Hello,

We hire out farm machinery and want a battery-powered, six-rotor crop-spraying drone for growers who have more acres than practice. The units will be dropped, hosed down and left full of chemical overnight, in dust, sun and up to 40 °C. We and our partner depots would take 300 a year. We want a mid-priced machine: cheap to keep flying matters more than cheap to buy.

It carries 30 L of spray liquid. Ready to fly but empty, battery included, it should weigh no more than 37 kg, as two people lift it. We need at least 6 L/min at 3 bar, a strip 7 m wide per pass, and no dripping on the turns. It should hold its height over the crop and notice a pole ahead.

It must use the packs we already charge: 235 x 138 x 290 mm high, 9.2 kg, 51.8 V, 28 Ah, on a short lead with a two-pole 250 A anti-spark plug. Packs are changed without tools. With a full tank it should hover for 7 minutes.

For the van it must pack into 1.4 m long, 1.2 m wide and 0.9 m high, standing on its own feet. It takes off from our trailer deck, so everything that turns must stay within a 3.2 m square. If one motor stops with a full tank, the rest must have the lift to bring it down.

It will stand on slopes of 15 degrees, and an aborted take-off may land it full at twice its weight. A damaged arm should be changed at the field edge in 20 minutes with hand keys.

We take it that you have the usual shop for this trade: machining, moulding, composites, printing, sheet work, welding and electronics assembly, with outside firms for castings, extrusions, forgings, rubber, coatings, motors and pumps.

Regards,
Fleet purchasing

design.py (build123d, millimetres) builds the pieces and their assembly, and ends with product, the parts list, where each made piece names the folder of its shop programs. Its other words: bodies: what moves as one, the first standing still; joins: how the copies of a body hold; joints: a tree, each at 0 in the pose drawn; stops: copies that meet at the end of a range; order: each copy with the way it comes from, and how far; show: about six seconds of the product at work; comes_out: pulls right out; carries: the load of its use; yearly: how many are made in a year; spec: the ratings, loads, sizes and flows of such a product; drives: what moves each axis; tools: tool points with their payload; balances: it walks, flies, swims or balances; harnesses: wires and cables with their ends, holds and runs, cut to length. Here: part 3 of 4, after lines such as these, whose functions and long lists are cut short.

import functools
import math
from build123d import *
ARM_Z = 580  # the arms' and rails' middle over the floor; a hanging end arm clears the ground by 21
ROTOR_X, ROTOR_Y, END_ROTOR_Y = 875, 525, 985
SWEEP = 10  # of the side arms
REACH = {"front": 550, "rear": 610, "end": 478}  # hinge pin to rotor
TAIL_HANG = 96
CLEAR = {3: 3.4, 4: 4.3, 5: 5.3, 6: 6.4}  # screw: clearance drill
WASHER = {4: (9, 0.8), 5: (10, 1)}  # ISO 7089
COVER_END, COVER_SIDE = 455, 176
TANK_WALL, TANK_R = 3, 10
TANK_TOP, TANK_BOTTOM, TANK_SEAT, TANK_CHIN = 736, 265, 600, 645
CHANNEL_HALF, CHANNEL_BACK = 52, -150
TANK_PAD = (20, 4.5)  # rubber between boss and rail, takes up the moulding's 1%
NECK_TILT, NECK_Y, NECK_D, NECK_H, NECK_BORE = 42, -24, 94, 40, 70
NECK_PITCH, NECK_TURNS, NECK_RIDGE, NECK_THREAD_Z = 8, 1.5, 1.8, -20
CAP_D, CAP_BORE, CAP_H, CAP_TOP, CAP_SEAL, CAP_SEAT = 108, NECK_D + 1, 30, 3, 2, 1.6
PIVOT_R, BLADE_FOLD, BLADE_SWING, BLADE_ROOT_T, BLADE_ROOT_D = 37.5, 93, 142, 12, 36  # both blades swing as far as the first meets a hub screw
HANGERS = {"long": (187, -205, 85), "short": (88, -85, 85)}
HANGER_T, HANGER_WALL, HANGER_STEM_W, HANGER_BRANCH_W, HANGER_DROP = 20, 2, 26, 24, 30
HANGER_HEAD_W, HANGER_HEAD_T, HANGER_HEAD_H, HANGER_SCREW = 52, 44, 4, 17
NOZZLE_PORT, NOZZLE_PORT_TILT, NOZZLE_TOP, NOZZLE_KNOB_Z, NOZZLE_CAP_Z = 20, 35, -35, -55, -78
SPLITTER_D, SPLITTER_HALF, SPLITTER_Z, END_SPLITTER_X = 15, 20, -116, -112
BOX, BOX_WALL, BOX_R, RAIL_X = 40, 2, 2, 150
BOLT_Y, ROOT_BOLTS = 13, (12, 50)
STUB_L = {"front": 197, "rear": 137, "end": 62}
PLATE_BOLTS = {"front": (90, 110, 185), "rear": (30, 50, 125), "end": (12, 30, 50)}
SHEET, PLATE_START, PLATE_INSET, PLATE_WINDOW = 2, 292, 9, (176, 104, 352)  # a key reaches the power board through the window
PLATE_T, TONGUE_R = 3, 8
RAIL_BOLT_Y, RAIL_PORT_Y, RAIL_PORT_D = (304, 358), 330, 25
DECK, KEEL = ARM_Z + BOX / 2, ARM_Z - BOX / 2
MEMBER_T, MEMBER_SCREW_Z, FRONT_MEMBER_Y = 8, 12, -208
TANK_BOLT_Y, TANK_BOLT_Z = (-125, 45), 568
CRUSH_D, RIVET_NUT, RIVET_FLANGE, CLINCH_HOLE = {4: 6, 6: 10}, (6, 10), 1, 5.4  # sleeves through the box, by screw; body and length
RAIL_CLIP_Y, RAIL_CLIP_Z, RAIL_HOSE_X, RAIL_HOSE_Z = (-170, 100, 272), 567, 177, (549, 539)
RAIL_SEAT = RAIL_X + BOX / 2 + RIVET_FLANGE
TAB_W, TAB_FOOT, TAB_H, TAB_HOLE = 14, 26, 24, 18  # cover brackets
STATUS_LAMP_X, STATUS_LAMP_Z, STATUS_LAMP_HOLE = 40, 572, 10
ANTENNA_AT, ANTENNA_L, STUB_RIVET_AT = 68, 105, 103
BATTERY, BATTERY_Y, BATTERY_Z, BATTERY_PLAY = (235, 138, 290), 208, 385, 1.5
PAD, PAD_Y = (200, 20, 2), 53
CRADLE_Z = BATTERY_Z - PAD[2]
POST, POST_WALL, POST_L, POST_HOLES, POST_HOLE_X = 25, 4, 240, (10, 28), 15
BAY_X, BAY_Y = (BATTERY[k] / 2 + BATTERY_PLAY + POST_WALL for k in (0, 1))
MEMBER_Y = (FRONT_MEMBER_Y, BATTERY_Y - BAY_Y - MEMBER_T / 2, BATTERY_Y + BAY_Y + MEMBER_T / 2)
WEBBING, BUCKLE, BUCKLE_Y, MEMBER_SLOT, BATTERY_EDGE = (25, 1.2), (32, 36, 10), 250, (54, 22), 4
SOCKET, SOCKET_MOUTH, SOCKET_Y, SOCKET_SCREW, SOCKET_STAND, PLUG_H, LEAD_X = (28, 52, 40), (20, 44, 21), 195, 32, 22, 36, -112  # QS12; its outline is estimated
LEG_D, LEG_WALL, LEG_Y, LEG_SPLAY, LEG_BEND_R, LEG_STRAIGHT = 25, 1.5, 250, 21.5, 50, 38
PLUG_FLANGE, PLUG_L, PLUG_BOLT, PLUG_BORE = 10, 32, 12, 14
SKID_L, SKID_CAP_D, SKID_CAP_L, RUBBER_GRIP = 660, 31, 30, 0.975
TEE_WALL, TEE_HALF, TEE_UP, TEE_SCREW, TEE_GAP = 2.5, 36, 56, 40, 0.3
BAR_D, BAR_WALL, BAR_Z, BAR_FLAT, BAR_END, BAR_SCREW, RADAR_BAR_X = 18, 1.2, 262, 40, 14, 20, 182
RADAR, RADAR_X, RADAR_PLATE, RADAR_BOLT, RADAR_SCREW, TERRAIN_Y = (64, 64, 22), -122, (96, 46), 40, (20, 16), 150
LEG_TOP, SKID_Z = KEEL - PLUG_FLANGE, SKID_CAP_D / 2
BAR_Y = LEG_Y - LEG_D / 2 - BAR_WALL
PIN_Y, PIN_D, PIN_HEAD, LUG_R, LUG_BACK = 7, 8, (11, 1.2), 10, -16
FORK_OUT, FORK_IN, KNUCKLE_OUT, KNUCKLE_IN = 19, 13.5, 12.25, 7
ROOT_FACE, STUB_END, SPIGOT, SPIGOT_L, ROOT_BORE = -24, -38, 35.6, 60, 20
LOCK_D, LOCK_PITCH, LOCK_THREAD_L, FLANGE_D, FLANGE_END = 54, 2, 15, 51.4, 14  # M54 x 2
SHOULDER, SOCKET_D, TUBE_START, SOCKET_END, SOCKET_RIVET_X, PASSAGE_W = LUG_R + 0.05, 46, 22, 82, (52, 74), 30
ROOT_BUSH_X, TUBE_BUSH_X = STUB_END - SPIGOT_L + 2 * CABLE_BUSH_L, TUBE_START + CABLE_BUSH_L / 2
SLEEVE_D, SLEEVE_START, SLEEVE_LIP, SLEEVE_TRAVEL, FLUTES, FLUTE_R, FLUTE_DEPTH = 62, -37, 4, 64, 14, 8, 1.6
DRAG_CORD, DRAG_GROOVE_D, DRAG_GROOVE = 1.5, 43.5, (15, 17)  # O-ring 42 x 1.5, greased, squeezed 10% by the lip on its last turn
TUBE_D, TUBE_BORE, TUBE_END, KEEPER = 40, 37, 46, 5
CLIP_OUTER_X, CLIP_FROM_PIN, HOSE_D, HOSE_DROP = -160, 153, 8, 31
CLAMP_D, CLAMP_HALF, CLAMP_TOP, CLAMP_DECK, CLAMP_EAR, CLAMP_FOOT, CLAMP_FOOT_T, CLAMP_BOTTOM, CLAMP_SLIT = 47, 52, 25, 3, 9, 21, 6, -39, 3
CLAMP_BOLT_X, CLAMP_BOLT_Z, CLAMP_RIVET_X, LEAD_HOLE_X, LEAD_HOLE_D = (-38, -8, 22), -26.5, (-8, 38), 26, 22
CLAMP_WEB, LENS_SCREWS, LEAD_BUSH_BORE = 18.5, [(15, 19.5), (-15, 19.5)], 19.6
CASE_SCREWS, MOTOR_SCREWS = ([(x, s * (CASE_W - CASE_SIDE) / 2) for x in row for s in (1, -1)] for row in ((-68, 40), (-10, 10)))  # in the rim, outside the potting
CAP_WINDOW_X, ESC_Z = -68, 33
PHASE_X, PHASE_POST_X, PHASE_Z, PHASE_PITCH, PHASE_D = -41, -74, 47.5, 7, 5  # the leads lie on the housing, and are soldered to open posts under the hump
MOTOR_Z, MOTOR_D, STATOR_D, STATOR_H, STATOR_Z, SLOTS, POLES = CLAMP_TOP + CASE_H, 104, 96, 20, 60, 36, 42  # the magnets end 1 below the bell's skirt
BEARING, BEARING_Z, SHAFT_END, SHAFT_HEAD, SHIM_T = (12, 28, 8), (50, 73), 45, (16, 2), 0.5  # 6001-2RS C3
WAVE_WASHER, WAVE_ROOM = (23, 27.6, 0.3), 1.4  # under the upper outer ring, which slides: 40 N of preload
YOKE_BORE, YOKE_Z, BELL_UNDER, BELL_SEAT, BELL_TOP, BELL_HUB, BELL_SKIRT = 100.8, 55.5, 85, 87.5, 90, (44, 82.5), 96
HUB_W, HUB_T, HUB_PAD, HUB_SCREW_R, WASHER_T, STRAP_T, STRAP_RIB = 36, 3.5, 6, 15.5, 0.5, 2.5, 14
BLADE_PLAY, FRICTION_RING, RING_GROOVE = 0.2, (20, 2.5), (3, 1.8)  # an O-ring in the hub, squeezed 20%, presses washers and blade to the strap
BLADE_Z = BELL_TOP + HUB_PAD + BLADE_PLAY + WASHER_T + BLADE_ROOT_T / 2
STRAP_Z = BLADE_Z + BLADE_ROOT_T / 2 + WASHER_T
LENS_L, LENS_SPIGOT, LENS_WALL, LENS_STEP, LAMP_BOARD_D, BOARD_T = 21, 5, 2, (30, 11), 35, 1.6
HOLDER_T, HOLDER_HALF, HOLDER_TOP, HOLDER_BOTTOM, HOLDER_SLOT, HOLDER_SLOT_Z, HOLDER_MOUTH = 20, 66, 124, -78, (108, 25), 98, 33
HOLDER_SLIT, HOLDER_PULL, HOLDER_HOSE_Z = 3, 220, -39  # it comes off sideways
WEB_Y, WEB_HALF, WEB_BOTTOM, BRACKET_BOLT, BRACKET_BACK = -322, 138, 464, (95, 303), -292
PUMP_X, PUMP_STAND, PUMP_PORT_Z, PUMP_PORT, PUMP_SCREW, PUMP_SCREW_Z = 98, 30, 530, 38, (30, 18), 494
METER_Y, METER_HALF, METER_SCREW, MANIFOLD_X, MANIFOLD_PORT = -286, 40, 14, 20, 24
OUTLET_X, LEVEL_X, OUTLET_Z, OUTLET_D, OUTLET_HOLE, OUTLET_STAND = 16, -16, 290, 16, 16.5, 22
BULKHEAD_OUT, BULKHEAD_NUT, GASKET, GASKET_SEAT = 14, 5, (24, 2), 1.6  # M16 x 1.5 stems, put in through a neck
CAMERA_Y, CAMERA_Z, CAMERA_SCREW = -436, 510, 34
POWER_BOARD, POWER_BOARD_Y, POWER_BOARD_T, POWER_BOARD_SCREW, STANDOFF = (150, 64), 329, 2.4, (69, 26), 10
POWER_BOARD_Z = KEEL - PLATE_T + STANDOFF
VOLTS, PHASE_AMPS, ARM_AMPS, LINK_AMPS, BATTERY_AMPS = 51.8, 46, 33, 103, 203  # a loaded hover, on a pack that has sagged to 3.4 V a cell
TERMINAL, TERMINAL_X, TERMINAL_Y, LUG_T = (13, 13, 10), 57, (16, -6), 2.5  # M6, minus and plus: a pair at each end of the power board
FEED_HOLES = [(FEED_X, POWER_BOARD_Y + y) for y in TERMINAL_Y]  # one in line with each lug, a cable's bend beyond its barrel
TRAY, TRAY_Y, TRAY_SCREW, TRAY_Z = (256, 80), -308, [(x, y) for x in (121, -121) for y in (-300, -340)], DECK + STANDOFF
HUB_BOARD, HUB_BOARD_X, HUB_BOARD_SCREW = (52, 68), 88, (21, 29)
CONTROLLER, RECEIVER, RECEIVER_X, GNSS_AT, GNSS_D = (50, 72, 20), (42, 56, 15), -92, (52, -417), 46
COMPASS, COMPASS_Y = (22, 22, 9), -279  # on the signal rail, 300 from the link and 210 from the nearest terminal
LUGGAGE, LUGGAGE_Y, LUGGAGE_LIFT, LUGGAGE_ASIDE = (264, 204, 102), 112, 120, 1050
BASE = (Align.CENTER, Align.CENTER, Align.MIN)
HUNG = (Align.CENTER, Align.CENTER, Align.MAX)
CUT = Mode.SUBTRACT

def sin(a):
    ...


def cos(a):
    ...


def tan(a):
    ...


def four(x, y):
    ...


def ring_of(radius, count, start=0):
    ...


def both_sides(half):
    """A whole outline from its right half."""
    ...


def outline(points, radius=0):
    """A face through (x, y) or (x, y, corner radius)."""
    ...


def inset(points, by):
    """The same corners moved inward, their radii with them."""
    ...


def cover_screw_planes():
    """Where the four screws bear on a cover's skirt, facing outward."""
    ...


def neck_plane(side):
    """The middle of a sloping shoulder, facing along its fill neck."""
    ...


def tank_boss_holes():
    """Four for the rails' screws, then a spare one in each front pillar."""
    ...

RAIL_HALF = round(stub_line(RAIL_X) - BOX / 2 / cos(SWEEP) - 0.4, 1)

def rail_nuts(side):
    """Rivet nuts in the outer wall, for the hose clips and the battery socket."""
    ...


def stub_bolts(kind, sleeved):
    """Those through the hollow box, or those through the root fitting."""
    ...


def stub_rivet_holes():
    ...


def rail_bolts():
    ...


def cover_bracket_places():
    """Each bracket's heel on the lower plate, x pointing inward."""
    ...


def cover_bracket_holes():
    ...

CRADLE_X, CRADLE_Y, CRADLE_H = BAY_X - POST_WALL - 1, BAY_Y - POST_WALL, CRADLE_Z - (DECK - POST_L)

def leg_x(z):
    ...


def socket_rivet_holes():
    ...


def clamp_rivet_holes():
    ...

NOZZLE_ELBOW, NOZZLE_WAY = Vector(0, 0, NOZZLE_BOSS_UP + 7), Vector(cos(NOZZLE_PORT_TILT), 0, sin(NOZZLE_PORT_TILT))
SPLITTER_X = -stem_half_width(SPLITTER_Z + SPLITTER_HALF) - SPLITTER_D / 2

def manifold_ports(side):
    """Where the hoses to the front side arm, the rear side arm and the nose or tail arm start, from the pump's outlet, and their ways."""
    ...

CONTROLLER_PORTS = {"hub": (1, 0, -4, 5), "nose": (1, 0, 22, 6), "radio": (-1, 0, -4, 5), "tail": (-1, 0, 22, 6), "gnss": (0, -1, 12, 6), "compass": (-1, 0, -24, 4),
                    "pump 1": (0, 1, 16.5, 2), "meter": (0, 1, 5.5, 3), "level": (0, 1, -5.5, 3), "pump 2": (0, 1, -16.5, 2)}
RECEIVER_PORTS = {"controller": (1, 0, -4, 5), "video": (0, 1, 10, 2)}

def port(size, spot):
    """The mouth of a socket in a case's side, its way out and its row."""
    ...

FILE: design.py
def make_battery_strap():
    """Looped round the top bar of a cross member at each end, and drawn tight over the pack."""
    (wide, thick), half, top = WEBBING, BATTERY[1] / 2, BATTERY_Z + BATTERY[2] - DECK - 0.2
    bar = [(BAY_Y + x, z) for x, z in ((0, 0), (0, (MEMBER_SLOT[1] - BOX) / 2), (MEMBER_T, (MEMBER_SLOT[1] - BOX) / 2), (MEMBER_T, 0))]
    over = both_sides([(BAY_Y, 0), (half, top - BATTERY_EDGE), (half - BATTERY_EDGE, top)])
    with BuildPart() as part:
        with BuildSketch(Plane.YZ):
            add(outline([*over, *[(y, max(z, 0)) for y, z in inset(over, -thick)[::-1]]]))
            for s in (1, -1):
                add(outline(inset([(s * y, z) for y, z in bar], -thick)))
                add(outline([(s * y, z) for y, z in bar]), mode=CUT)
        extrude(amount=wide / 2, both=True)
    return part.part


def make_strap_buckle():
    wide, long, high = BUCKLE
    with BuildPart() as part:
        extrude(Plane.YZ * outline([(-long / 2, 0), (long / 2, 0), (long / 2, high / 2, 2), (-long / 2, high, 4)]), wide / 2, both=True)
        Box(WEBBING[0] + 1, long, WEBBING[1] - 0.2, align=BASE, mode=CUT)
        with Locations((0, 2, high / 2)):  # the cam's lever
            Box(WEBBING[0], long / 2, high / 2, align=BASE)
    return part.part


def make_battery_pad():
    with BuildPart() as part:
        Box(*PAD, align=BASE)
    return part.part


def make_power_socket():
    """From the rail's face, which is +x; the mouth is up."""
    with BuildPart() as part:
        with BuildSketch(Plane.YZ):
            RectangleRounded(2 * SOCKET_SCREW + 12, BOX - 4, 3)
            with Locations(*four(SOCKET_SCREW, MEMBER_SCREW_Z)):
                Circle(CLEAR[4] / 2, mode=CUT)
        extrude(amount=-3)
        Box(SOCKET_STAND, 20, 30, align=(Align.MAX, Align.CENTER, Align.CENTER))
        with BuildSketch(Plane.XY.offset(-SOCKET[2] / 2)):
            with Locations((-SOCKET_STAND, 0)):
                RectangleRounded(SOCKET[0], SOCKET[1], 4)
        extrude(amount=SOCKET[2])
        with Locations((-SOCKET_STAND, 0, SOCKET[2] / 2)):
            Box(*SOCKET_MOUTH, align=HUNG, mode=CUT)
    return part.part


def make_battery_plug():
    with BuildPart() as part:
        Box(SOCKET_MOUTH[0] + 0.04, SOCKET_MOUTH[1] + 0.04, SOCKET_MOUTH[2] - 1, align=HUNG)
        loft([Pos(0, 0, z) * outline(four(x, y), 4) for x, y, z in ((13, 26, 0), (13, 26, 18), (10, 16, PLUG_H))], ruled=True)
    return part.part


def make_skid_cap():
    r, bore = SKID_CAP_D / 2, RUBBER_GRIP * LEG_D / 2
    with BuildPart() as part:
        revolve(Plane.XZ * outline([(0, 0), (bore, 0), (bore, 5 - SKID_CAP_L), (r, 5 - SKID_CAP_L, 1.5), (r, 5, 5), (0, 5)]), Axis.Z)
    return part.part


def make_controller_case():
    with BuildPart() as part:
        with BuildSketch():
            RectangleRounded(*LUGGAGE[:2], 34)
        extrude(amount=LUGGAGE[2])
        fillet(part.edges().filter_by(Plane.XY), 16)
        with BuildSketch(Plane.XY.offset(LUGGAGE[2] / 2 - 10)):  # zip
            RectangleRounded(LUGGAGE[0] + 3, LUGGAGE[1] + 3, 35.5)
        extrude(amount=8)
    return part.part


# ---------------------------------------------------------------- where each copy stands, in the order of assembly
PLACES, BODIES, JOINS, STEPS, SCREWS = {}, {"frame": []}, [], [[]], set()
UP, DOWN, FLIP = Vector(0, 0, 1), Vector(0, 0, -1), Rot(180, 0, 0)
ENDS = (Rot(0, 0, 180), Location())  # nose, tail


def point(frame, *p):
    return (frame * Pos(*p)).position


def way(frame, *v):
    return point(frame, *v) - frame.position


def facing(at, direction):
    return Plane(at, z_dir=direction).location


def fit(piece, places, come=None, travel=40, body="frame", **how):
    """Adds copies of a piece as the next steps; without a way, each comes along its own z. Gives their names."""
    names = []
    for place in places if isinstance(places, list) else [places]:
        PLACES.setdefault(piece, []).append(place)
        names.append(f"{piece}-{len(PLACES[piece])}")
        step = how if {"path", "in_place"} & set(how) else {"from": way(place, 0, 0, 1) if come is None else Vector(come), "travel": travel, **how}
        if len(names) > 1 and STEPS[-1][-1].get("from") is not None and STEPS[-1][-1]["from"] == step.get("from"):
            STEPS[-1][-1]["put"].append(names[-1])
        else:
            STEPS[-1].append({"put": names[-1:], **(step if STEPS[-1] else {})})
    BODIES.setdefault(body, []).extend(names)
    return names if isinstance(places, list) else names[0]


def screws(d, length, places, body="frame", grip=None):
    """Cap screws; with a grip, each has a lock nut so far under its head. Those in tapped metal go in with threadlocker."""
    SCREWS.add((d, length))
    names = fit(f"Screw M{d}x{length}", places, travel=length + 1, body=body)
    if grip:
        fit(f"Lock nut M{d}", [p * Pos(0, 0, -grip) * FLIP for p in places], travel=length - grip + 12, body=body)
    return names


def washer_screws(length, places, grip):
    """M4 through thin walls, with a washer under the head and under the lock nut."""
    fit("Washer M4", places + [p * Pos(0, 0, -grip) * FLIP for p in places], travel=5)
    screws(4, length, [p * Pos(0, 0, WASHER[4][1]) for p in places], grip=grip + 2 * WASHER[4][1])


def crush_sleeves(d, places):
    """They keep a screw from crushing the box."""
    fit(f"Crush sleeve M{d}", [p * Pos(0, 0, BOX_WALL - BOX) for p in places])


def plate_screws(places):
    """Through both plates and the box between them, from its top face."""
    return screws(4, 55, [p * Pos(0, 0, PLATE_T) for p in places], grip=BOX + 2 * PLATE_T)


def rivets(piece, into, frame, holes, body="frame"):
    join(into, fit(piece, [frame * facing(h["at"], -Vector(h["along"])) for h in holes], travel=12, body=body), "crimp")


def rail_screws(places):
    crush_sleeves(4, places)
    screws(4, 50, places)


def join(first, others, how):
    JOINS.extend([first, other, how] for other in (others if isinstance(others, list) else [others]))


def begin_group():
    STEPS.append([])


def end_group(name, come=None, travel=0, **how):
    steps = STEPS.pop()
    STEPS[-1] += [{"group": name, "steps": steps}, {"put": [f"@{name}"], **({} if come is None else {"from": Vector(come), "travel": travel}), **how}]


def with_the_last():
    """The copy just added goes in together with the one before it."""
    last = STEPS[-1].pop()
    STEPS[-1][-1]["put"] += last["put"]


class Arm:
    """One of the six arms. roll turns its hinge so that it folds the right way; spin is +1 for an anticlockwise rotor;
    sleeve is how far its lock sleeve is backed off, holder how far from the rotor its blades are held."""

    def __init__(self, number, kind, rotor, heading, roll, spin, sleeve, holder, mouth, hang=0):
        self.n, self.kind, self.spin, self.sleeve, self.holder, self.mouth, self.hang = number, kind, spin, sleeve, holder, mouth, hang
        level = Pos(*rotor, ARM_Z) * Rot(0, 0, heading) * Pos(-REACH[kind], 0, 0)
        self.stub, self.root = level * Pos(STUB_END, 0, 0), level * Rot(roll, 0, 0)
        self.tube = self.root * Pos(0, PIN_Y) * Rot(0, 0, hang) * Pos(0, -PIN_Y)
        self.pod = self.tube * Rot(-roll, 0, 0) * Pos(REACH[kind], 0, 0)
        self.notched = self.tube * Rot(max(roll, 0), 0, 0)
        self.body, self.rotor, self.part = f"arm {number}", f"rotor {number}", {}
        self.clips = [CLIP_FROM_PIN - REACH[kind]] + [CLIP_OUTER_X] * (kind != "end")
        self.hanger = self.pod * Pos(0, 0, CLAMP_BOTTOM) * Rot(0, 0, 90 * (kind == "end"))
        stem, *ends = HANGERS["short" if kind == "end" else "long"]
        self.nozzles = [self.hanger * Pos(x, 0, -stem - HANGER_DROP) * Rot(0, 0, 180 * (x > 0)) for x in ends]
        self.splitter = self.pod * (Pos(END_SPLITTER_X, 0, -(TUBE_D + SPLITTER_D) / 2) * Rot(0, -90, 0) if kind == "end" else Pos(SPLITTER_X, 0, SPLITTER_Z)) * Rot(0, 0, 90)
        self.pivots = [self.pod * Rot(0, 0, s * 90) * Pos(PIVOT_R, 0) for s in (1, -1)]


ARMS = [
    Arm(1, "end", (0, -END_ROTOR_Y), -90, -90, 1, sleeve=0, holder=205, mouth=-1),
    Arm(2, "front", (ROTOR_X, -ROTOR_Y), -SWEEP, 0, -1, sleeve=15, holder=310, mouth=1),
    Arm(3, "rear", (ROTOR_X, ROTOR_Y), SWEEP, 180, 1, sleeve=15, holder=282, mouth=-1),
    Arm(4, "end", (0, END_ROTOR_Y), 90, -90, -1, sleeve=SLEEVE_TRAVEL, holder=230, mouth=-1, hang=TAIL_HANG),
    Arm(5, "rear", (-ROTOR_X, ROTOR_Y), 180 - SWEEP, 0, 1, sleeve=58, holder=325, mouth=1),
    Arm(6, "front", (-ROTOR_X, -ROTOR_Y), 180 + SWEEP, 180, -1, sleeve=58, holder=245, mouth=-1),
]


def stub_bolt_places(a, sleeved, plated=True):
    return [a.stub * Pos(x, y, BOX / 2) for x, y in stub_bolts(a.kind, sleeved) if (-x in PLATE_BOLTS[a.kind]) == plated]


def fit_stub(a):
    p = a.part
    p["stub"] = fit(f"{a.kind.title()} stub", a.stub, UP, 10)
    crush_sleeves(4, stub_bolt_places(a, True))
    if a.kind == "front":
        seat = a.stub * Pos(-ANTENNA_AT, 0, -BOX / 2)
        rivets("Stub rivet", p["stub"], a.stub, stub_rivet_holes())
        join(p["stub"], fit("Rivet nut", seat * FLIP, travel=12), "crimp")
        p["antenna"] = fit("Antenna", seat * Pos(0, 0, -RIVET_FLANGE), DOWN, 15)


def fit_fold_joint(a):
    out, p = way(a.tube, 1, 0, 0), a.part
    p["fitting"] = fit("Tube fitting", a.tube, body=a.body)
    fit("Sleeve drag ring", a.tube * Plane.YZ.offset(sum(DRAG_GROOVE) / 2).location, out, SOCKET_END, a.body)
    begin_group()
    p["tube"] = fit(f"{a.kind.title()} arm tube", a.notched, body=a.body)
    p["tube bush"] = fit("Tube cable bush", a.tube * Pos(TUBE_BUSH_X, 0), -out, 15, a.body)
    end_group(f"tube {a.n}", out, SOCKET_END - TUBE_START + 5)
    join(p["tube"], p["tube bush"], "press")
    join(p["fitting"], p["tube"], "glue")
    rivets("Socket rivet", p["fitting"], a.tube, socket_rivet_holes(), a.body)
    p["brakes"] = fit("Fold friction washer", [a.tube * Pos(0, PIN_Y) * turn * Pos(0, 0, KNUCKLE_OUT) for turn in (Location(), FLIP)], travel=15, body=a.body)
    join(p["fitting"], p["brakes"], "glue")
    begin_group()
    p["root"] = fit("Root fitting", a.root)
    p["root bush"] = fit("Root cable bush", a.root * Pos(ROOT_BUSH_X, 0), way(a.root, -1, 0, 0), 30)
    end_group(f"root {a.n}", -out, 40)
    join(p["root"], [p["root bush"], *fit("Hinge pin", [a.root * Pos(0, PIN_Y) * turn for turn in (Location(), FLIP)], travel=15)], "press")
    p["sleeve"] = fit("Lock sleeve", a.tube * Pos(a.sleeve, 0, 0), out, REACH[a.kind] + 60, f"sleeve {a.n}")
    p["keeper"] = fit("Sleeve keeper", a.tube * Plane.YZ.offset(FLANGE_END + SLEEVE_LIP + SLEEVE_TRAVEL).location, out, REACH[a.kind], a.body)
    join(p["tube"], p["keeper"], "press")
    p["clips"] = [fit("Arm hose clip", a.pod * Plane.YZ.offset(x).location, out, 25 - x, a.body) for x in a.clips]
    join(p["tube"], p["clips"], "clamp")


def fit_motor(a):
    up, p = way(a.pod, 0, 0, 1), a.part
    base = fit("Motor base", a.pod * Pos(0, 0, MOTOR_Z), body=a.body)

    def bearing(z, come):
        rings = [fit(f"Bearing {ring} ring", a.pod * Pos(0, 0, z), come, 20, body) for ring, body in (("outer", a.body), ("inner", a.rotor))]
        with_the_last()
        return rings

    lower = bearing(BEARING_Z[0], -up)
    join(base, lower[0], "glue")  # retaining compound; this ring takes the lift, on its shoulder
    fit("Bearing spacer", a.pod * Pos(0, 0, BEARING_Z[0] + BEARING[2]), up, 30, a.rotor)  # it backs the upper inner ring while the shaft is pressed in
    fit("Wave washer", a.pod * Pos(0, 0, BEARING_Z[1] - WAVE_ROOM), up, 15, a.body)
    upper = bearing(BEARING_Z[1], up)
    p["stator"] = fit("Stator", a.pod * Pos(0, 0, STATOR_Z), up, 30, a.body)
    join(base, p["stator"], "glue")
    begin_group()
    p["bell"] = fit("Motor bell", a.pod, body=a.rotor)
    shaft = fit("Motor shaft", a.pod, up, 50, a.rotor)
    yoke = fit("Rotor yoke", a.pod, -up, 50, a.rotor)
    p["magnets"] = fit("Magnet ring", a.pod * Pos(0, 0, STATOR_Z), -up, 40, a.rotor)
    end_group(f"bell {a.n}", up, 50)
    join(yoke, [p["bell"], p["magnets"]], "glue")  # 1,770 mm2 of retaining compound on the skirt hold over 400 N m, hot
    join(shaft, [p["bell"], lower[1], upper[1]], "press")
    fit("Shim", a.pod * Pos(0, 0, BEARING_Z[0] - SHIM_T), -up, 10, a.rotor)
    join(shaft, fit("Circlip", a.pod * Pos(0, 0, BEARING_Z[0] - SHIM_T - 1), -up, 10, a.rotor), "snap")


def fit_pod(a):
    out, up, p = way(a.pod, 1, 0, 0), way(a.pod, 0, 0, 1), a.part
    begin_group()
    p["clamp"] = fit("Pod clamp", a.pod, body=a.body)
    join(p["clamp"], fit("Lead bush", a.pod * Pos(LEAD_HOLE_X, 0, CLAMP_TOP), up, 10, a.body), "press")
    begin_group()
    p["housing"] = fit("Controller housing", a.pod * Pos(0, 0, CLAMP_TOP), body=a.body)
    p["esc"] = fit("Speed controller", a.pod * Pos(0, 0, ESC_Z), -up, 40, a.body)
    end_group(f"controller {a.n}", up, 10)
    screws(3, 10, [a.pod * Pos(x, y, CLAMP_TOP - CLAMP_DECK) * FLIP for x, y in CASE_SCREWS], a.body)
    begin_group()
    fit_motor(a)
    end_group(f"motor {a.n}", up, 20)
    screws(4, 30, [a.pod * Pos(x, y, CLAMP_TOP - CLAMP_DECK) * FLIP for x, y in MOTOR_SCREWS], a.body)
    join(p["housing"], [p["esc"], fit("Capacitor cover", a.pod * Pos(CAP_WINDOW_X, 0, MOTOR_Z), up, 60, a.body)], "glue")  # the controller is potted; the cover is bedded in silicone, and peels off
    end_group(f"pod {a.n}", out, 110)
    begin_group()
    lamp = a.pod * Plane.YZ.offset(CLAMP_HALF).location
    lens = fit("Lamp lens", lamp, body=a.body)
    p["lamp"] = fit("Lamp board", lamp * Pos(0, 0, -BOARD_T), -out, 20, a.body)
    end_group(f"lamp {a.n}", out, 20)
    join(lens, p["lamp"], "glue")  # sealed in with silicone
    screws(4, 18, [a.pod * facing((x, -CLAMP_EAR, CLAMP_BOLT_Z), (0, -1, 0)) for x in CLAMP_BOLT_X], a.body)
    join(p["clamp"], p["tube"], "clamp")
    rivets("Clamp rivet", p["clamp"], a.pod, clamp_rivet_holes(), a.body)  # they set the pod's depth and the rotor's axis
    screws(3, 8, [lamp * Pos(x, y, LENS_WALL) for x, y in LENS_SCREWS], a.body)


def fit_hanger(a):
    up, p = way(a.pod, 0, 0, 1), a.part
    begin_group()
    kinds = ("Short hanger half",) * 2 if a.kind == "end" else ("Long hanger left", "Long hanger right")
    p["hanger"] = [fit(kind, a.hanger * Rot(0, 0, turn) * Rot(90, 0, 0), travel=10, body=a.body) for kind, turn in zip(kinds, (0, 180))]
    join(*p["hanger"], "weld")  # two shells, welded ultrasonically
    end_group(f"hanger {a.n}", -up, 20)
    screws(3, 10, [a.hanger * Pos(x, y, HANGER_SCREW * tan(0.6) - HANGER_HEAD_H - 0.03) * FLIP for x, y in four(HANGER_SCREW, HANGER_SCREW)], a.body)
    p["stems"] = fit("Nozzle stem", a.nozzles, up, 60, a.body)
    fit("Nozzle nut", [n * Pos(0, 0, NOZZLE_TOP) for n in a.nozzles], -up, 25, a.body)
    fit("Nozzle body", a.nozzles, -up, 12, a.body)
    p["caps"] = fit("Nozzle cap", [n * Pos(0, 0, NOZZLE_CAP_Z) for n in a.nozzles], -up, 12, a.body)
    p["splitter"] = fit("Hose splitter", a.splitter, -up if a.kind == "end" else way(a.pod, -1, 0, 0), 20, a.body)
    if a.kind == "end":
        join(fit("Tube tie", a.pod * Plane.YZ.offset(END_SPLITTER_X - 10).location, body=a.body, in_place="tied"), [p["splitter"], p["tube"]], "tie")
    else:
        join(fit("Stem tie", a.pod * Pos(0, 0, SPLITTER_Z + 10), body=a.body, in_place="tied"), [p["splitter"], p["hanger"][0]], "tie")


def fit_propeller(a):
    up, p, hub = way(a.pod, 0, 0, 1), a.part, a.pod * Rot(0, 0, 90)
    begin_group()
    p["hub"] = fit("Propeller hub", hub * Pos(0, 0, BELL_TOP), body=a.rotor)
    join(p["hub"], fit("Blade pin", [pivot * Pos(0, 0, BELL_TOP) for pivot in a.pivots], -up, 25, a.rotor), "press")
    fit("Blade friction ring", [pivot * Pos(0, 0, BELL_TOP + HUB_PAD + (BLADE_PLAY - RING_GROOVE[1]) / 2) for pivot in a.pivots], up, 20, a.rotor)
    p["washers"] = fit("Blade washer", [pivot * Pos(0, 0, BELL_TOP + HUB_PAD + BLADE_PLAY) for pivot in a.pivots], up, 20, a.rotor)
    kind, p["blades"] = "Anticlockwise blade" if a.spin > 0 else "Clockwise blade", []
    for pivot, s, k in zip(a.pivots, (1, -1), "ab"):
        place, body = pivot * Pos(0, 0, BLADE_Z) * Rot(0, 0, s * BLADE_FOLD), f"blade {a.n}{k}"
        begin_group()
        bush = fit("Blade bush", place, body=body)
        p["blades"].append(fit(kind, place, up, 30, body))
        end_group(body, up, 30)
        join(p["blades"][-1], bush, "overmould")
    fit("Blade washer", [pivot * Pos(0, 0, STRAP_Z - WASHER_T) for pivot in a.pivots], up, 5, a.rotor)
    fit("Hub strap", hub * Pos(0, 0, STRAP_Z), up, 10, a.rotor)
    screws(5, 12, [pivot * Pos(0, 0, STRAP_Z + 2 * STRAP_T) for pivot in a.pivots], a.rotor)
    end_group(f"propeller {a.n}", up, 20)
    screws(4, 10, [hub * Pos(x, y, BELL_TOP + HUB_T) for x, y in ring_of(HUB_SCREW_R, 4, 45)], a.rotor)
    holder = a.pod * Pos(-a.holder, 0, 0) * Rot(0, 0, 90 * a.mouth) * Rot(90, 0, 0) * Pos(0, 0, -HOLDER_T / 2)
    p["holder"] = fit("Blade holder", holder, way(a.pod, 0, -a.mouth, 0), HOLDER_PULL, f"holder {a.n}")


# Rails, cross members and battery cradle
RAILS, RAIL_GROMMETS = {1: fit("Power rail", Pos(RAIL_X, 0, ARM_Z))}, {}
MEMBERS = fit("Cross member", [Pos(0, y + MEMBER_T / 2, ARM_Z) * Rot(90, 0, 0) for y in MEMBER_Y], (-1, 0, 0), 10)
RAILS[-1] = fit("Signal rail", Pos(-RAIL_X, 0, ARM_Z), (-1, 0, 0), 10)

rail_screws([facing((s * (RAIL_X + BOX / 2), y, ARM_Z + z), (s, 0, 0)) for s in (1, -1) for y in MEMBER_Y for z in (MEMBER_SCREW_Z, -MEMBER_SCREW_Z)])
for side in (1, -1):
    RAIL_GROMMETS[side] = fit("Rail grommet", [facing((side * (RAIL_X - BOX / 2 + BOX_WALL), s * RAIL_PORT_Y, ARM_Z), (-side, 0, 0)) for s in (-1, 1)], travel=8)
    join(RAILS[side], RAIL_GROMMETS[side], "snap")
    join(RAILS[side], fit("Rivet nut", [facing((side * (RAIL_X + BOX / 2), y, ARM_Z + z), (side, 0, 0)) for y, z in rail_nuts(side)], travel=12), "crimp")
for (sx, sy), turn, corner in zip(four(1, 1), (Rot(0, 0, 180), FLIP, Location(), Rot(0, 180, 0)), (180, 270, 0, 90)):
    post = fit("Cradle post", Pos(sx * BAY_X, BATTERY_Y + sy * BAY_Y, DECK - POST_L / 2) * turn, (0, -sy, 0), 10)
    screws(4, 12, [facing((sx * (BAY_X - POST_HOLE_X), BATTERY_Y + sy * (BAY_Y + MEMBER_T), DECK - z), (0, sy, 0)) for z in POST_HOLES])
    join(post, fit("Battery guide", Pos(sx * (BAY_X - POST_WALL), BATTERY_Y + sy * (BAY_Y - POST_WALL), DECK) * Rot(0, 0, corner), UP, 20), "glue")
CRADLE = fit("Cradle tray", Pos(0, BATTERY_Y, CRADLE_Z), DOWN, 30)
PADS = fit("Battery pad", [Pos(0, BATTERY_Y + s * PAD_Y, CRADLE_Z) for s in (1, -1)], UP, 20)
join(CRADLE, PADS, "glue")
screws(4, 6, [facing((x, BATTERY_Y + y, DECK - POST_L + POST_HOLES[0]), (0, -y, 0)) for x, y in four(BAY_X - POST_HOLE_X, CRADLE_Y - SHEET)])

# Landing gear
LEGS = {}
for side in (1, -1):
    tops = [Pos(side * RAIL_X, y, LEG_TOP) * Rot(0, 0, 90 - side * 90) for y in (-LEG_Y, LEG_Y)]
    fit("Leg plug", tops, DOWN, 10)
    rail_screws([Pos(x, y, BOX + PLUG_FLANGE) * top for top in tops for x, y in four(BOLT_Y, BOLT_Y)])
    LEGS[side] = fit("Leg", tops, DOWN, 40)
    screws(5, 35, [facing(top.position + Vector(0, s * LEG_D / 2, -PLUG_BOLT), (0, s, 0)) for top, s in zip(tops, (-1, 1))], grip=LEG_D)
    skid = fit("Skid", Pos(side * leg_x(SKID_Z), 0, SKID_Z) * Rot(0, -side * LEG_SPLAY, 0) * Rot(90, 0, 0), (side, 0, 0), 1)
    for leg, y in zip(LEGS[side], (-LEG_Y, LEG_Y)):
        tee = Plane((side * leg_x(SKID_Z), y, SKID_Z), x_dir=(0, side, 0), z_dir=(side * cos(LEG_SPLAY), 0, sin(LEG_SPLAY))).location
        fit("Skid tee half", [tee, tee * Rot(0, 180, 0)], travel=16)
        screws(4, 40, [tee * Pos(0, up, LEG_D / 2 + TEE_WALL + 1) for up in (0, TEE_SCREW)], grip=LEG_D + 2 * TEE_WALL + 2)
    join(skid, fit("Skid cap", [facing((side * leg_x(SKID_Z), s * SKID_L / 2, SKID_Z), (0, s, 0)) for s in (1, -1)], travel=30), "press")
begin_group()
RADAR_BAR_Z = BAR_Z + BAR_D / 2 + BAR_WALL
RADAR_BAR = fit("Radar bar", Plane((RADAR_BAR_X, 0, RADAR_BAR_Z), x_dir=(0, 1, 0), z_dir=(1, 0, 0)).location)
fit("Crossbar", [Pos(0, s * BAR_Y, BAR_Z) for s in (-1, 1)], DOWN, 20)
screws(5, 30, [Pos(RADAR_BAR_X, s * BAR_Y, RADAR_BAR_Z + BAR_WALL) for s in (1, -1)], grip=BAR_D + 2 * BAR_WALL)
screws(4, 10, [facing((x, y, BAR_Z), (0, y, 0)) for x, y in four(leg_x(BAR_Z) - BAR_SCREW, BAR_Y + BAR_WALL)], grip=2 * BAR_WALL)
end_group("braces", DOWN, 280)
screws(5, 35, [facing((x, s * (LEG_Y + LEG_D / 2), BAR_Z), (0, s, 0)) for s in (-1, 1) for x in (leg_x(BAR_Z), -leg_x(BAR_Z))], grip=LEG_D + 2 * BAR_WALL)

# Nose and tail are each bolted up as a box of two plates and three stubs, and pushed onto the rails as far as their mitres. Then the arms go in, one by one.
LOWER_PLATES, UPPER_PLATES, POWER_BOARDS, PLATE_GROMMETS, TERMINALS = [], [], [], [], {}
crush_sleeves(4, [end * Pos(x, y, DECK) for end in ENDS for x, y in rail_bolts()])
for end, name, arms in zip(ENDS, ("nose", "tail"), ([ARMS[-1], *ARMS[:2]], ARMS[2:-1])):
    begin_group()
    LOWER_PLATES.append(fit("Lower plate", end * Pos(0, 0, KEEL - PLATE_T)))
    feet = [end * Pos(x, POWER_BOARD_Y + y, KEEL - PLATE_T) for x, y in four(*POWER_BOARD_SCREW)]
    join(LOWER_PLATES[-1], fit("Standoff", feet, DOWN, 12), "press")
    PLATE_GROMMETS.append(fit("Plate grommet" if name == "tail" else "Blind grommet", [end * Pos(*spot, KEEL - PLATE_T) for spot in FEED_HOLES], UP, 8))
    join(LOWER_PLATES[-1], PLATE_GROMMETS[-1], "snap")
    begin_group()
    POWER_BOARDS.append(fit("Power board", end * Pos(0, POWER_BOARD_Y, POWER_BOARD_Z)))
    for side in (-1, 1):  # in and out; each lug points to its end of the board
        seats = [end * Pos(side * TERMINAL_X, POWER_BOARD_Y + y, POWER_BOARD_Z + POWER_BOARD_T) * Rot(0, 0, 90 - side * 90) for y in TERMINAL_Y]
        TERMINALS[name, side] = dict(zip(fit("Power terminal", seats, UP, 10), seats))
        join(POWER_BOARDS[-1], list(TERMINALS[name, side]), "solder")
    end_group(f"{name} board", UP, 20)
    screws(3, 8, [foot * Pos(0, 0, STANDOFF + POWER_BOARD_T) for foot in feet])
    for k, place in enumerate(cover_bracket_places(), 1):
        begin_group()
        nuts = [end * place * facing(h["at"], h["along"]) * Pos(0, 0, SHEET) for h in cover_bracket_holes()]
        join(fit("Cover bracket", end * place), fit("Clinch nut", nuts, travel=5), "press")
        end_group(f"{name} bracket {k}", UP, 10)
    screws(4, 8, [end * place * Pos(TAB_HOLE, 0, -PLATE_T) * FLIP for place in cover_bracket_places()])
    if name == "nose":
        CAMERA = fit("Camera", Pos(0, CAMERA_Y, CAMERA_Z), DOWN, 10)
        screws(4, 10, [Pos(s * CAMERA_SCREW, CAMERA_Y, KEEL) for s in (1, -1)])
        BRACKET_SEATS = [Pos(s * BRACKET_BOLT[0], -BRACKET_BOLT[1], KEEL) for s in (1, -1)]
        join(LOWER_PLATES[0], fit("Clinch nut", BRACKET_SEATS, UP, 5), "press")
    else:
        STATUS_LAMP_AT = Vector(STATUS_LAMP_X, COVER_END - PLATE_INSET - 8, KEEL)
        STATUS_LAMP = fit("Status lamp", Pos(STATUS_LAMP_AT), UP, 10)
        join(LOWER_PLATES[-1], STATUS_LAMP, "glue")  # foam tape
    for arm in arms:
        fit_stub(arm)
    begin_group()
    UPPER_PLATES.append(fit("Upper plate", end * Pos(0, 0, DECK)))
    if name == "nose":
        join(UPPER_PLATES[0], fit("Standoff", [Pos(x, y, DECK) for x, y in TRAY_SCREW], DOWN, 12), "press")
    end_group(f"{name} deck", UP, 20)
    plate_screws([place for arm in arms for place in stub_bolt_places(arm, True)])
    end_group(name, way(end, 0, 1, 0), RAIL_HALF - PLATE_START + 10)
    plate_screws([end * Pos(x, y, DECK) for x, y in rail_bolts()])
for arm in ARMS:
    begin_group()
    fit_fold_joint(arm)
    fit_pod(arm)
    fit_hanger(arm)
    end_group(f"arm {arm.n}", way(arm.stub, 1, 0, 0), SPIGOT_L + 5)
    plate_screws(stub_bolt_places(arm, False))
    washer_screws(50, stub_bolt_places(arm, False, plated=False), grip=BOX)
SOCKET_AT = Vector(-RAIL_SEAT, SOCKET_Y, ARM_Z)
POWER_SOCKET = fit("Power socket", Pos(SOCKET_AT), (-1, 0, 0), 20)
screws(4, 10, [facing(SOCKET_AT + Vector(-3, y, z), (-1, 0, 0)) for y, z in four(SOCKET_SCREW, MEMBER_SCREW_Z)])
LUGS = [seat * Pos(0, 0, TERMINAL[2] + LUG_T) for pair in (("nose", -1), ("tail", -1), ("tail", 1)) for seat in TERMINALS[pair].values()]
screws(6, 10, LUGS)  # through the window; lugs and screws are then covered with silicone

# Pumps
begin_group()
SUCTION_AT = Vector(0, WEB_Y - PUMP_STAND, PUMP_PORT_Z)
SUCTION = fit("Suction tee", Pos(SUCTION_AT))
PUMPS = {s: fit("Pump", Pos(s * PUMP_X, WEB_Y, PUMP_SCREW_Z), (s, 0, 0), 20) for s in (1, -1)}  # heads set with both inlets toward the tee
MANIFOLD_AT = {s: SUCTION_AT + Vector(s * (PUMP_X + PUMP_PORT), 0, 0) for s in (1, -1)}
MANIFOLDS = {s: fit(piece, Pos(MANIFOLD_AT[s]), (s, 0, 0), 20) for s, piece in ((1, "Tail side manifold"), (-1, "Nose side manifold"))}
for side in (1, -1):
    join(PUMPS[side], [SUCTION, MANIFOLDS[side]], "press")  # the collets of push-in ports hold these stems and the flow meter's
METER = fit("Flow meter", Pos(0, METER_Y, PUMP_PORT_Z), (0, 1, 0), 20)
join(SUCTION, METER, "press")
fit("Pump bracket", Pos(0, WEB_Y, KEEL - PLATE_T), UP, 100)
screws(4, 10, [facing((s * PUMP_X + x, WEB_Y + SHEET, PUMP_SCREW_Z + z), (0, 1, 0)) for s in (1, -1) for x, z in four(*PUMP_SCREW)])
screws(3, 8, [Pos(s * METER_SCREW, METER_Y, KEEL - PLATE_T) for s in (1, -1)])
end_group("pump set", DOWN, 20)
screws(4, 8, [seat * Pos(0, 0, -PLATE_T - SHEET) * FLIP for seat in BRACKET_SEATS])

# Flight electronics, taped down, and the radars
TRAY_TOP = TRAY_Z + SHEET
begin_group()
ELECTRONICS_TRAY = fit("Electronics tray", Pos(0, TRAY_Y, TRAY_Z))
feet = [Pos(HUB_BOARD_X + x, TRAY_Y + y, TRAY_Z) for x, y in four(*HUB_BOARD_SCREW)]
join(ELECTRONICS_TRAY, fit("Standoff", feet, DOWN, 12), "press")
HUB = fit("Hub board", Pos(HUB_BOARD_X, TRAY_Y, TRAY_Z + STANDOFF), UP, 20)
screws(3, 8, [foot * Pos(0, 0, STANDOFF + BOARD_T) for foot in feet])
FLIGHT_CONTROLLER = fit("Flight controller", Pos(0, TRAY_Y, TRAY_TOP), UP, 20)
RADIO = fit("Radio receiver", Pos(RECEIVER_X, TRAY_Y, TRAY_TOP), UP, 20)
join(ELECTRONICS_TRAY, [FLIGHT_CONTROLLER, RADIO], "glue")  # foam tape
end_group("electronics", UP, 20)
screws(3, 8, [Pos(x, y, TRAY_TOP) for x, y in TRAY_SCREW])
GNSS = fit("Satellite receiver", Pos(*GNSS_AT, DECK + PLATE_T), UP, 20)
join(UPPER_PLATES[0], GNSS, "glue")  # foam tape
COMPASS_SEAT = Pos(-RAIL_X, COMPASS_Y, DECK)
MAIN_COMPASS = fit("Compass", COMPASS_SEAT, UP, 20)
join(RAILS[-1], MAIN_COMPASS, "glue")  # foam tape
RADAR_SEATS = [Plane((RADAR_X, -BAR_Y - BAR_D / 2, BAR_Z), x_dir=(1, 0, 0), z_dir=(0, -1, 0)).location, Plane((RADAR_BAR_X, TERRAIN_Y, RADAR_BAR_Z - BAR_D / 2), x_dir=(0, 1, 0), z_dir=DOWN).location]
RADARS = []
for seat, name in zip(RADAR_SEATS, ("obstacle", "terrain")):
    begin_group()
    fit("Radar plate", seat)
    RADARS.append(fit("Radar", seat * Pos(0, 0, SHEET), travel=10))
    fit("Radome", seat * Pos(0, 0, SHEET))
    with_the_last()
    screws(3, 8, [seat * Pos(x, y) * FLIP for x, y in four(*RADAR_SCREW)[::2]])
    end_group(f"{name} radar", way(seat, 0, 0, 1), 20)
    washer_screws(30, [seat * Pos(s * RADAR_BOLT, 0, SHEET) for s in (1, -1)], grip=SHEET + BAR_D)

# Tank
begin_group()
TANK = fit("Tank", Location())
join(TANK, fit("Tank boss", [facing(h["at"], -Vector(h["along"])) for h in tank_boss_holes()], travel=20), "weld")
OUTLET_SEAT, LEVEL_SEAT = (Plane((x, CHANNEL_BACK, OUTLET_Z), x_dir=(1, 0, 0), z_dir=(0, -1, 0)).location for x in (OUTLET_X, LEVEL_X))
for piece, seat, neck in (("Tank pickup", OUTLET_SEAT, neck_plane(1)), ("Level switch", LEVEL_SEAT, neck_plane(-1))):
    begin_group()
    fit(piece, seat)
    fit("Tank gasket", seat * Pos(0, 0, -TANK_WALL - GASKET[1]), travel=25)
    below = neck.origin + neck.z_dir * (seat.position.X - neck.origin.X) / neck.z_dir.X - seat.position
    end_group(piece.lower(), path=[Vector(0, below.Y, 0), UP * below.Z, neck.z_dir * 280])  # drawn in on a wire
fit("Bulkhead nut", [OUTLET_SEAT, LEVEL_SEAT], travel=20)
OUTLET, LEVEL_SWITCH = fit("Tank outlet", OUTLET_SEAT, travel=15), fit("Level switch plug", LEVEL_SEAT, travel=15)
NECKS = [neck_plane(s).offset(NECK_H).location for s in (1, -1)]
join(TANK, fit("Fill strainer", NECKS, travel=70), "rests")  # each hangs by its rim, under the cap
for k, neck in enumerate(NECKS, 1):
    begin_group()
    join(fit("Fill cap", neck * Pos(0, 0, CAP_SEAT), body=f"cap {k}"), fit("Cap seal", neck, way(neck, 0, 0, -1), 30, f"cap {k}"), "press")
    end_group(f"cap {k}", way(neck, 0, 0, 1), 30, lead=NECK_PITCH, at=neck.position)
end_group("tank", UP, 380)
TANK_BOLTS = [facing((s * (RAIL_X + BOX / 2), y, TANK_BOLT_Z), (s, 0, 0)) for s in (1, -1) for y in TANK_BOLT_Y]
fit("Tank pad", [bolt * Pos(0, 0, -BOX - TANK_PAD[1]) for bolt in TANK_BOLTS], DOWN, 30)
crush_sleeves(6, TANK_BOLTS)
fit("Washer M5", TANK_BOLTS, travel=5)
screws(5, 55, [bolt * Pos(0, 0, WASHER[5][1]) for bolt in TANK_BOLTS])
RAIL_CLIPS = {}
for side in (1, -1):
    seats = [Pos(side * RAIL_SEAT, y, RAIL_CLIP_Z) * Rot(0, 0, 90 - side * 90) for y in RAIL_CLIP_Y]
    RAIL_CLIPS[side] = fit("Rail hose clip", seats, DOWN, 40)
    screws(4, 10, [seat * facing((SHEET, 0, 0), (1, 0, 0)) for seat in seats])

# Covers, propellers, battery
for end, piece in zip(ENDS, ("Front cover", "Rear cover")):
    fit(piece, end, UP, 200)
    fit("Cover washer", [end * plane.location for plane in cover_screw_planes()], travel=5)
    screws(4, 8, [end * plane.offset(1).location for plane in cover_screw_planes()])
for arm in ARMS:
    fit_propeller(arm)
PACK = fit("Battery", Pos(0, BATTERY_Y, BATTERY_Z), UP, 360)
join(PACK, PADS, "rests")
join(fit("Battery strap", Pos(0, BATTERY_Y, DECK), in_place="tied"), [*MEMBERS[1:], PACK], "tie")
fit("Strap buckle", Pos(0, BUCKLE_Y, BATTERY_Z + BATTERY[2]), UP, 15)
PLUG_AT = SOCKET_AT + Vector(-SOCKET_STAND, 0, SOCKET[2] / 2)
PACK_PLUG = fit("Battery plug", Pos(PLUG_AT), UP, 20)
join(PACK_PLUG, POWER_SOCKET, "press")  # its sprung contacts hold it, and a hand pulls it
fit("Controller case", Pos(0, LUGGAGE_Y, TANK_TOP), UP, 60, "case")


# ---------------------------------------------------------------- wiring and hoses
# VBAT, 51.8 V, 187 A in a loaded hover and 203 A as the pack sags: battery, its plug (the only power switch), tail power board, link, nose power board.
#   Each board feeds three speed controllers, 33 A each; the nose board's fused outlets feed two pumps, 1.2 A each, and the hub.
#   The pack has its own protection board. The motors' rail has no fuse, as is usual: one that blew would drop the aircraft.
#   The plug's 250 A bear a loaded climb, 246 A. The silicone leads bear the hover without end; ten seconds of peak torque warm an arm's by 13 K.
# +12V, from the hub's first converter, 0.55 A: flight controller, and through it the radio and its 5 V loads.
#   The second converter, 0.5 A, feeds camera and radars, each through a resettable fuse, and stands in for the first through a diode.
# +5V, 0.3 A from the flight controller: satellite receiver, compass, flow meter, level switch, status lamp. Each arm lamp has its controller's 5 V.
# The flight controller meets the battery's minus at the hub alone: each throttle's return has 100 ohms on the power board, and the pumps' inputs are isolated.
# The boards are varnished, and the signal plugs are packed with dielectric grease.
# Each motor: three phases from its sensorless speed controller, which takes a PWM throttle. Rotors have no brake or encoder.
HARNESSES = []
FREE = {
    **{f"Phases {a.n}": [27] for a in ARMS},
    **{f"Lamp {a.n}": [50] for a in ARMS},
    **{f"Nozzle hose {a.n}{k}": [165 if a.kind == "end" else length] for a in ARMS for k, length in (("a", 210), ("b", 145))},
    "Arm 1": [13, 58, 26, 110, 515], "Arm 2": [70, 58, 180, 110, 590], "Arm 3": [70, 58, 115, 110, 650],
    "Arm 4": [13, 58, 26, 110, 515], "Arm 5": [70, 58, 115, 110, 650], "Arm 6": [70, 58, 180, 110, 590],
    "Hose 1": [360, 200], "Hose 2": [372, 245, 175], "Hose 3": [170, 272, 174, 365, 310, 175],
    "Hose 4": [170, 272, 174, 460, 200], "Hose 5": [170, 272, 174, 365, 310, 175], "Hose 6": [358, 245, 175], "Suction hose": [260],
    "Battery lead": [113], "Power feed": [127, 130, 67, 117, 67], "Link": [68, 67, 68, 67, 705],
    "Nose throttles": [170], "Tail throttles": [955], "Status lamp": [78], "Hub supply": [120], "Hub to controller": [33], "Radio": [41],
    "Satellite receiver": [70], "Compass": [160], "Flow meter": [160], "Level switch": [350], "Pump 1": [95, 115, 175], "Pump 2": [75, 115, 175],
    "Aerial 2": [340], "Aerial 6": [235], "Camera": [185, 115, 195], "Obstacle radar": [330, 155, 120], "Terrain radar": [195, 155, 130, 220, 135],
}


def end_on(copy, frame, at, out, by="lead", row=None, **more):
    return {"on": copy, "by": by, "at": point(frame, *at), "out": way(frame, *out), **({"row": way(frame, *row)} if row else {}), **more}


def on_board(board, ref, **more):
    return {"board": board, "ref": ref, **more}


def on_case(copy, x, size, spot, label):
    at, out, row = port(size, spot)
    return end_on(copy, Pos(x, TRAY_Y, TRAY_TOP), at, out, f"JST GH {spot[3]}", row, keyed=f"flag label: {label}")


def on_controller(name):
    return on_case(FLIGHT_CONTROLLER, 0, CONTROLLER, CONTROLLER_PORTS[name], name)


def on_radio(name):
    return on_case(RADIO, RECEIVER_X, RECEIVER, RECEIVER_PORTS[name], name)


def on_terminals(name, pair, **lug):
    """Ring lugs, minus and plus."""
    return {f"{name} {pole}": end_on(copy, seat, UP * TERMINAL[2], (1, 0, 0), "ring M6", UP, **lug) for pole, (copy, seat) in zip(("minus", "plus"), TERMINALS[pair].items())}


def grip(copy, frame, at, along):
    return {"by": copy, "at": point(frame, *at), "along": way(frame, *along)}


def tie(copy, at, along):
    return {"tie": copy, "at": Vector(at), "along": Vector(along)}


def harness(name, after, ends, runs, holds=None, cover=None, **conductors):
    """Runs name their ends and holds, with the fitter's points between them; their free lengths stand in FREE. The last run has the cover."""
    lengths, laid = iter(FREE.get(name, [])), []
    for run in runs:
        via = [part for stop in run[:-1] for part in ([stop, next(lengths, 0)] if isinstance(stop, str) else [stop])] + run[-1:]
        laid.append({"via": via, "cover": cover} if cover and run is runs[-1] else via)
    HARNESSES.append({"name": name, "after": after, "ends": ends, "holds": holds or {}, "runs": laid, **conductors})


def lead(name, after, start, path, finish, **more):
    """A harness without branches, from end a past points and holds to end b."""
    holds = {f"h{k}": stop for k, stop in enumerate(path) if isinstance(stop, dict)}
    harness(name, after, {"a": start, "b": finish}, [["a", *[f"h{k}" if f"h{k}" in holds else stop for k, stop in enumerate(path)], "b"]], holds, **more)


def wires(size, amps, *nets, a="a", b="b", first=1):
    """Pin to pin; supply wires carry the amps, signals next to none."""
    signals, table = iter(("white", "yellow", "green", "blue")), []
    for k, net in enumerate(nets):
        colour = "black" if "GND" in net else "red" if net.startswith(("+", "VBAT", "AUX")) else next(signals)
        table.append([net, f"{a}.{k + 1}", f"{b}.{k + first}", f"{size} {colour}", amps if colour in ("black", "red") else 0.01])
    return table


def twisted_pairs(amps, *nets, a="a", b="b", first=1):
    cores = [[net, start.split(".")[1], finish.split(".")[1], kind.split()[-1], load] for net, start, finish, kind, load in wires(THIN, amps, *nets, first=first)]
    return [{"kind": f"{len(nets)}x0.08 cable, cores twisted in twos", "d": {2: 2.6, 4: 3.2}[len(nets)], "from": a, "to": b, "cores": cores}]


def hose(name, after, start, path, finish, d=HOSE_D):
    lead(name, after, start, path, finish, cables=[{"kind": f"clear PU hose {d} mm", "d": d, "from": "a", "to": "b"}])


def wire_arm(a, board, outlet):
    """The power plug is soldered on once the cable is through the hinge; an arm then unplugs as a whole."""
    p, inward = a.part, -STUB_L[a.kind]
    ends = {"power": on_board(board, f"J{outlet}", keyed="numbered sleeve", fitted_in_place=True), "throttle": on_board(board, f"J{outlet + 3}", keyed="numbered sleeve"),
            "esc": end_on(p["esc"], a.pod, (LEAD_HOLE_X - 1, 0, ESC_Z), DOWN, row=(0, 1, 0), pitch=3.5)}
    holds = {"y": {"at": point(a.stub, *((inward - 3, 0, -4.6) if a.kind == "end" else (inward - 14, 0, -3))), "along": way(a.stub, 1, 0, 0)},
             "root": grip(p["root bush"], a.root, (ROOT_BUSH_X, 0, 0), (1, 0, 0)), "tube": grip(p["tube bush"], a.tube, (TUBE_BUSH_X, 0, 0), (1, 0, 0))}
    hinge = [point(a.root, ROOT_FACE, 0, 0), point(a.tube, SHOULDER, 0, 0)]
    harness(f"Arm {a.n}", f"@arm {a.n}", ends, [["power", "y"], ["throttle", "y"], ["y", "root", *hinge, "tube", point(a.pod, 0, 0, 0), point(a.pod, 19, 0, 9), "esc"]], holds, cover="braid",
            wires=wires("AWG10 silicone", ARM_AMPS, "GND", "VBAT", a="power", b="esc") + wires(THIN, 0.01, f"PWM{outlet}", f"SGND{outlet}", a="throttle", b="esc", first=3))
    lead(f"Phases {a.n}", f"@motor {a.n}", end_on(p["stator"], a.pod, (PHASE_X - PHASE_D / 2, 0, PHASE_Z), (-1, 0, 0), row=(0, 1, 0), pitch=PHASE_PITCH), [],
         end_on(p["esc"], a.pod, (PHASE_POST_X + PHASE_D / 2, 0, PHASE_Z), (1, 0, 0), "solder", (0, 1, 0), pitch=PHASE_PITCH),
         wires=[[f"{phase}{a.n}", f"a.{k}", f"b.{k}", f"AWG10 silicone {colour}", PHASE_AMPS] for k, (phase, colour) in enumerate(zip("UVW", ("blue", "yellow", "orange")), 1)])
    lead(f"Lamp {a.n}", f"@lamp {a.n}", end_on(p["esc"], a.pod, (LEAD_HOLE_X + 8, 0, ESC_Z), DOWN, row=(0, 1, 0), pitch=1.2), [point(a.pod, LEAD_HOLE_X + 9, 0, 8)], on_board(p["lamp"], "J1", out=way(a.pod, -1, 0, 0)),
         wires=wires(THIN, 0.15, "GND", "+5V"))


def plumb_arm(a, side, outlet, eye=None):
    """From a manifold, through the rail's clips if it has an eye there, and along the arm to both nozzles."""
    p, (start, out) = a.part, manifold_ports(side)[outlet]
    path = [] if eye is None else [{"by": clip, "at": Vector(side * RAIL_HOSE_X, y, RAIL_HOSE_Z[eye]), "along": (0, 1, 0)} for clip, y in zip(RAIL_CLIPS[side], RAIL_CLIP_Y)]
    path += HOSE_LOOPS[a.n]
    inner, *outer = [grip(clip, a.pod, (x, 0, -HOSE_DROP), (1, 0, 0)) for clip, x in zip(p["clips"], a.clips)]
    path += [inner, point(a.pod, -a.holder, 0, HOLDER_HOSE_Z), *outer]
    hose(f"Hose {a.n}", PLUMBED, end_on(MANIFOLDS[side], Pos(MANIFOLD_AT[side]), start + out * MANIFOLD_PORT, out, "fitting"), path, end_on(p["splitter"], a.splitter, UP * SPLITTER_HALF, UP, "fitting"))
    for k, (stem, nozzle, s) in enumerate(zip(p["stems"], a.nozzles, (-1, 1))):
        led = (-45, s * 22, -55) if a.kind == "end" else (-75, -8, -195) if s < 0 else (5, 17, -190)
        hose(f"Nozzle hose {a.n}{'ab'[k]}", PLUMBED, end_on(p["splitter"], a.splitter, (s * (SPLITTER_D / 2 + 0.2), 0, -SPLITTER_HALF), DOWN, "fitting"), [point(a.pod, *led)],
             end_on(stem, nozzle, NOZZLE_ELBOW + NOZZLE_WAY * NOZZLE_PORT, NOZZLE_WAY, "fitting"))


NOSE_BOARD, TAIL_BOARD = POWER_BOARDS
HERE, THIN, PLUMBED, BEHIND = Location(), "AWG28 silicone", RAIL_CLIPS[-1][-1], TRAY_Y + TRAY[1] / 2 + 14
HOSE_LOOPS = {1: [(-120, -445, 510), (-35, -520, 505)], 2: [(340, -410, 485)], 3: [(280, 400, 500)], 4: [(170, 420, 460), (110, 490, 450), (40, 480, 485)], 5: [(-280, 400, 500)], 6: [(-340, -410, 505)]}
for arm, board, outlet in zip(ARMS, (NOSE_BOARD, NOSE_BOARD, TAIL_BOARD, TAIL_BOARD, TAIL_BOARD, NOSE_BOARD), (2, 1, 3, 2, 1, 3)):
    wire_arm(arm, board, outlet)
for arm, feed in zip(ARMS, ((-1, 2), (1, 0), (1, 1, 0), (1, 2, 1), (-1, 1, 0), (-1, 0))):
    plumb_arm(arm, *feed)
hose("Suction hose", PLUMBED, end_on(OUTLET, OUTLET_SEAT, (0, 30, OUTLET_STAND), (0, 1, 0), "fitting"), [(6, -176, 470)], end_on(METER, HERE, (0, METER_Y + METER_HALF, PUMP_PORT_Z), (0, 1, 0), "fitting"), 12)


def through_rail(side):
    """From the nose bay to the tail bay."""
    half = [(side * (RAIL_X - BOX / 2), RAIL_PORT_Y), (side * (RAIL_X - 5), RAIL_PORT_Y - 7), (side * RAIL_X, RAIL_PORT_Y - 30)]
    return [(x, -y, ARM_Z) for x, y in half] + [(x, y, ARM_Z) for x, y in half[::-1]]


def down_leg(side):
    """Ties on the inner side of a front leg."""
    return [tie(LEGS[side][0], (side * (leg_x(z) - (LEG_D / 2 + 2) / cos(LEG_SPLAY)), -LEG_Y, z), (side * sin(LEG_SPLAY), 0, -cos(LEG_SPLAY))) for z in (470, 330)]


lead("Battery lead", PACK_PLUG, end_on(PACK, Pos(LEAD_X, SOCKET_Y, BATTERY_Z), UP * (BATTERY[2] + 11), (-1, 0, 0), row=(0, 1, 0), pitch=13), [],
     end_on(PACK_PLUG, Pos(PLUG_AT), UP * PLUG_H, UP, "solder", (0, 1, 0), pitch=13), wires=wires("AWG0 silicone", BATTERY_AMPS, "GND", "VBAT"), cover="braid")
POLES_OF = list(enumerate((("GND", "minus", "black"), ("VBAT", "plus", "red")), 1))
# The socket's leads are soldered on the bench, and crimped into DIN 46234 6-50 lugs once they are through the grommets.
harness("Power feed", POWER_SOCKET, {"socket": end_on(POWER_SOCKET, Pos(PLUG_AT), DOWN * SOCKET[2], DOWN, "solder", (0, 1, 0), pitch=13), **on_terminals("tail", ("tail", -1), mm2=56, fitted_in_place=True)},
        [["socket", (-196, 215, 505), "y"], *[["y", pole, f"tail {pole}"] for pole in ("minus", "plus")]],
        {"y": {"at": (-190, 275, 495), "along": (sin(15), cos(15), 0)},
         **{pole: grip(grommet, HERE, (*spot, KEEL - PLATE_T / 2), (sin(15), 0, cos(15))) for pole, grommet, spot in zip(("minus", "plus"), PLATE_GROMMETS[1], FEED_HOLES)}},
        wires=[[net, f"socket.{k}", f"tail {pole}.1", f"AWG0 silicone {colour}", BATTERY_AMPS] for k, (net, pole, colour) in POLES_OF])
harness("Link", "@tail", {**on_terminals("nose", ("nose", -1)), **on_terminals("tail", ("tail", 1))},
        [*[[f"{name} {pole}", name] for name in ("nose", "tail") for pole in ("minus", "plus")], ["nose", *through_rail(1)[1:-1], "tail"]],
        {name: grip(grommet, HERE, (RAIL_X - BOX / 2 + 1, s * RAIL_PORT_Y, ARM_Z), (-s * cos(20), sin(20), 0)) for name, s, grommet in zip(("nose", "tail"), (-1, 1), RAIL_GROMMETS[1])},
        wires=[[net, f"tail {pole}.1", f"nose {pole}.1", f"AWG4 silicone {colour}", LINK_AMPS] for _, (net, pole, colour) in POLES_OF])
THROTTLES = wires(THIN, 0.04, "PWM1", "PWM2", "PWM3", "LED", "+5V", "SGND")
lead("Nose throttles", "@electronics", on_controller("nose"), [(48, BEHIND, 615), (92, BEHIND - 10, 585), (97, -298, 574)], on_board(NOSE_BOARD, "J8"), wires=THROTTLES)
lead("Tail throttles", "@electronics", on_controller("tail"), [(-48, BEHIND, 615), (-82, BEHIND - 10, 585), (-95, -315, ARM_Z), *through_rail(-1), (-110, 316, 575)], on_board(TAIL_BOARD, "J8"), wires=THROTTLES, cover="braid")
lead("Status lamp", STATUS_LAMP, on_board(TAIL_BOARD, "J7"), [(22, 390, KEEL + 4)], end_on(STATUS_LAMP, Pos(STATUS_LAMP_AT), (0, -6, 5), (0, -1, 0)), wires=wires(THIN, 0.04, "+5V", "LED", "SGND"))
lead("Hub supply", "@electronics", on_board(NOSE_BOARD, "J9", keyed="flag label: hub"), [(60, BEHIND + 5, 585), (90, BEHIND + 5, 615)], on_board(HUB, "J1"), wires=wires("AWG22 silicone", 0.33, "GND", "AUX1>VBAT"))
lead("Hub to controller", "@electronics", on_board(HUB, "J2"), [], on_controller("hub"), wires=wires(THIN, 0.55, "+12V", "CANH", "CANL", "GND", "VSENSE"), cover="twisted")
lead("Radio", "@electronics", on_controller("radio"), [], on_radio("controller"), wires=wires(THIN, 0.17, "+12V", "SBUS", "TX>RX", "RX>TX", "GND"))
lead("Satellite receiver", GNSS, on_controller("gnss"), [], end_on(GNSS, Pos(*GNSS_AT, DECK + PLATE_T), (0, GNSS_D / 2, 6), (0, 1, 0)), wires=wires(THIN, 0.2, "+5V", "TX>RX", "RX>TX", "SCL", "SDA", "GND"), cover="braid")
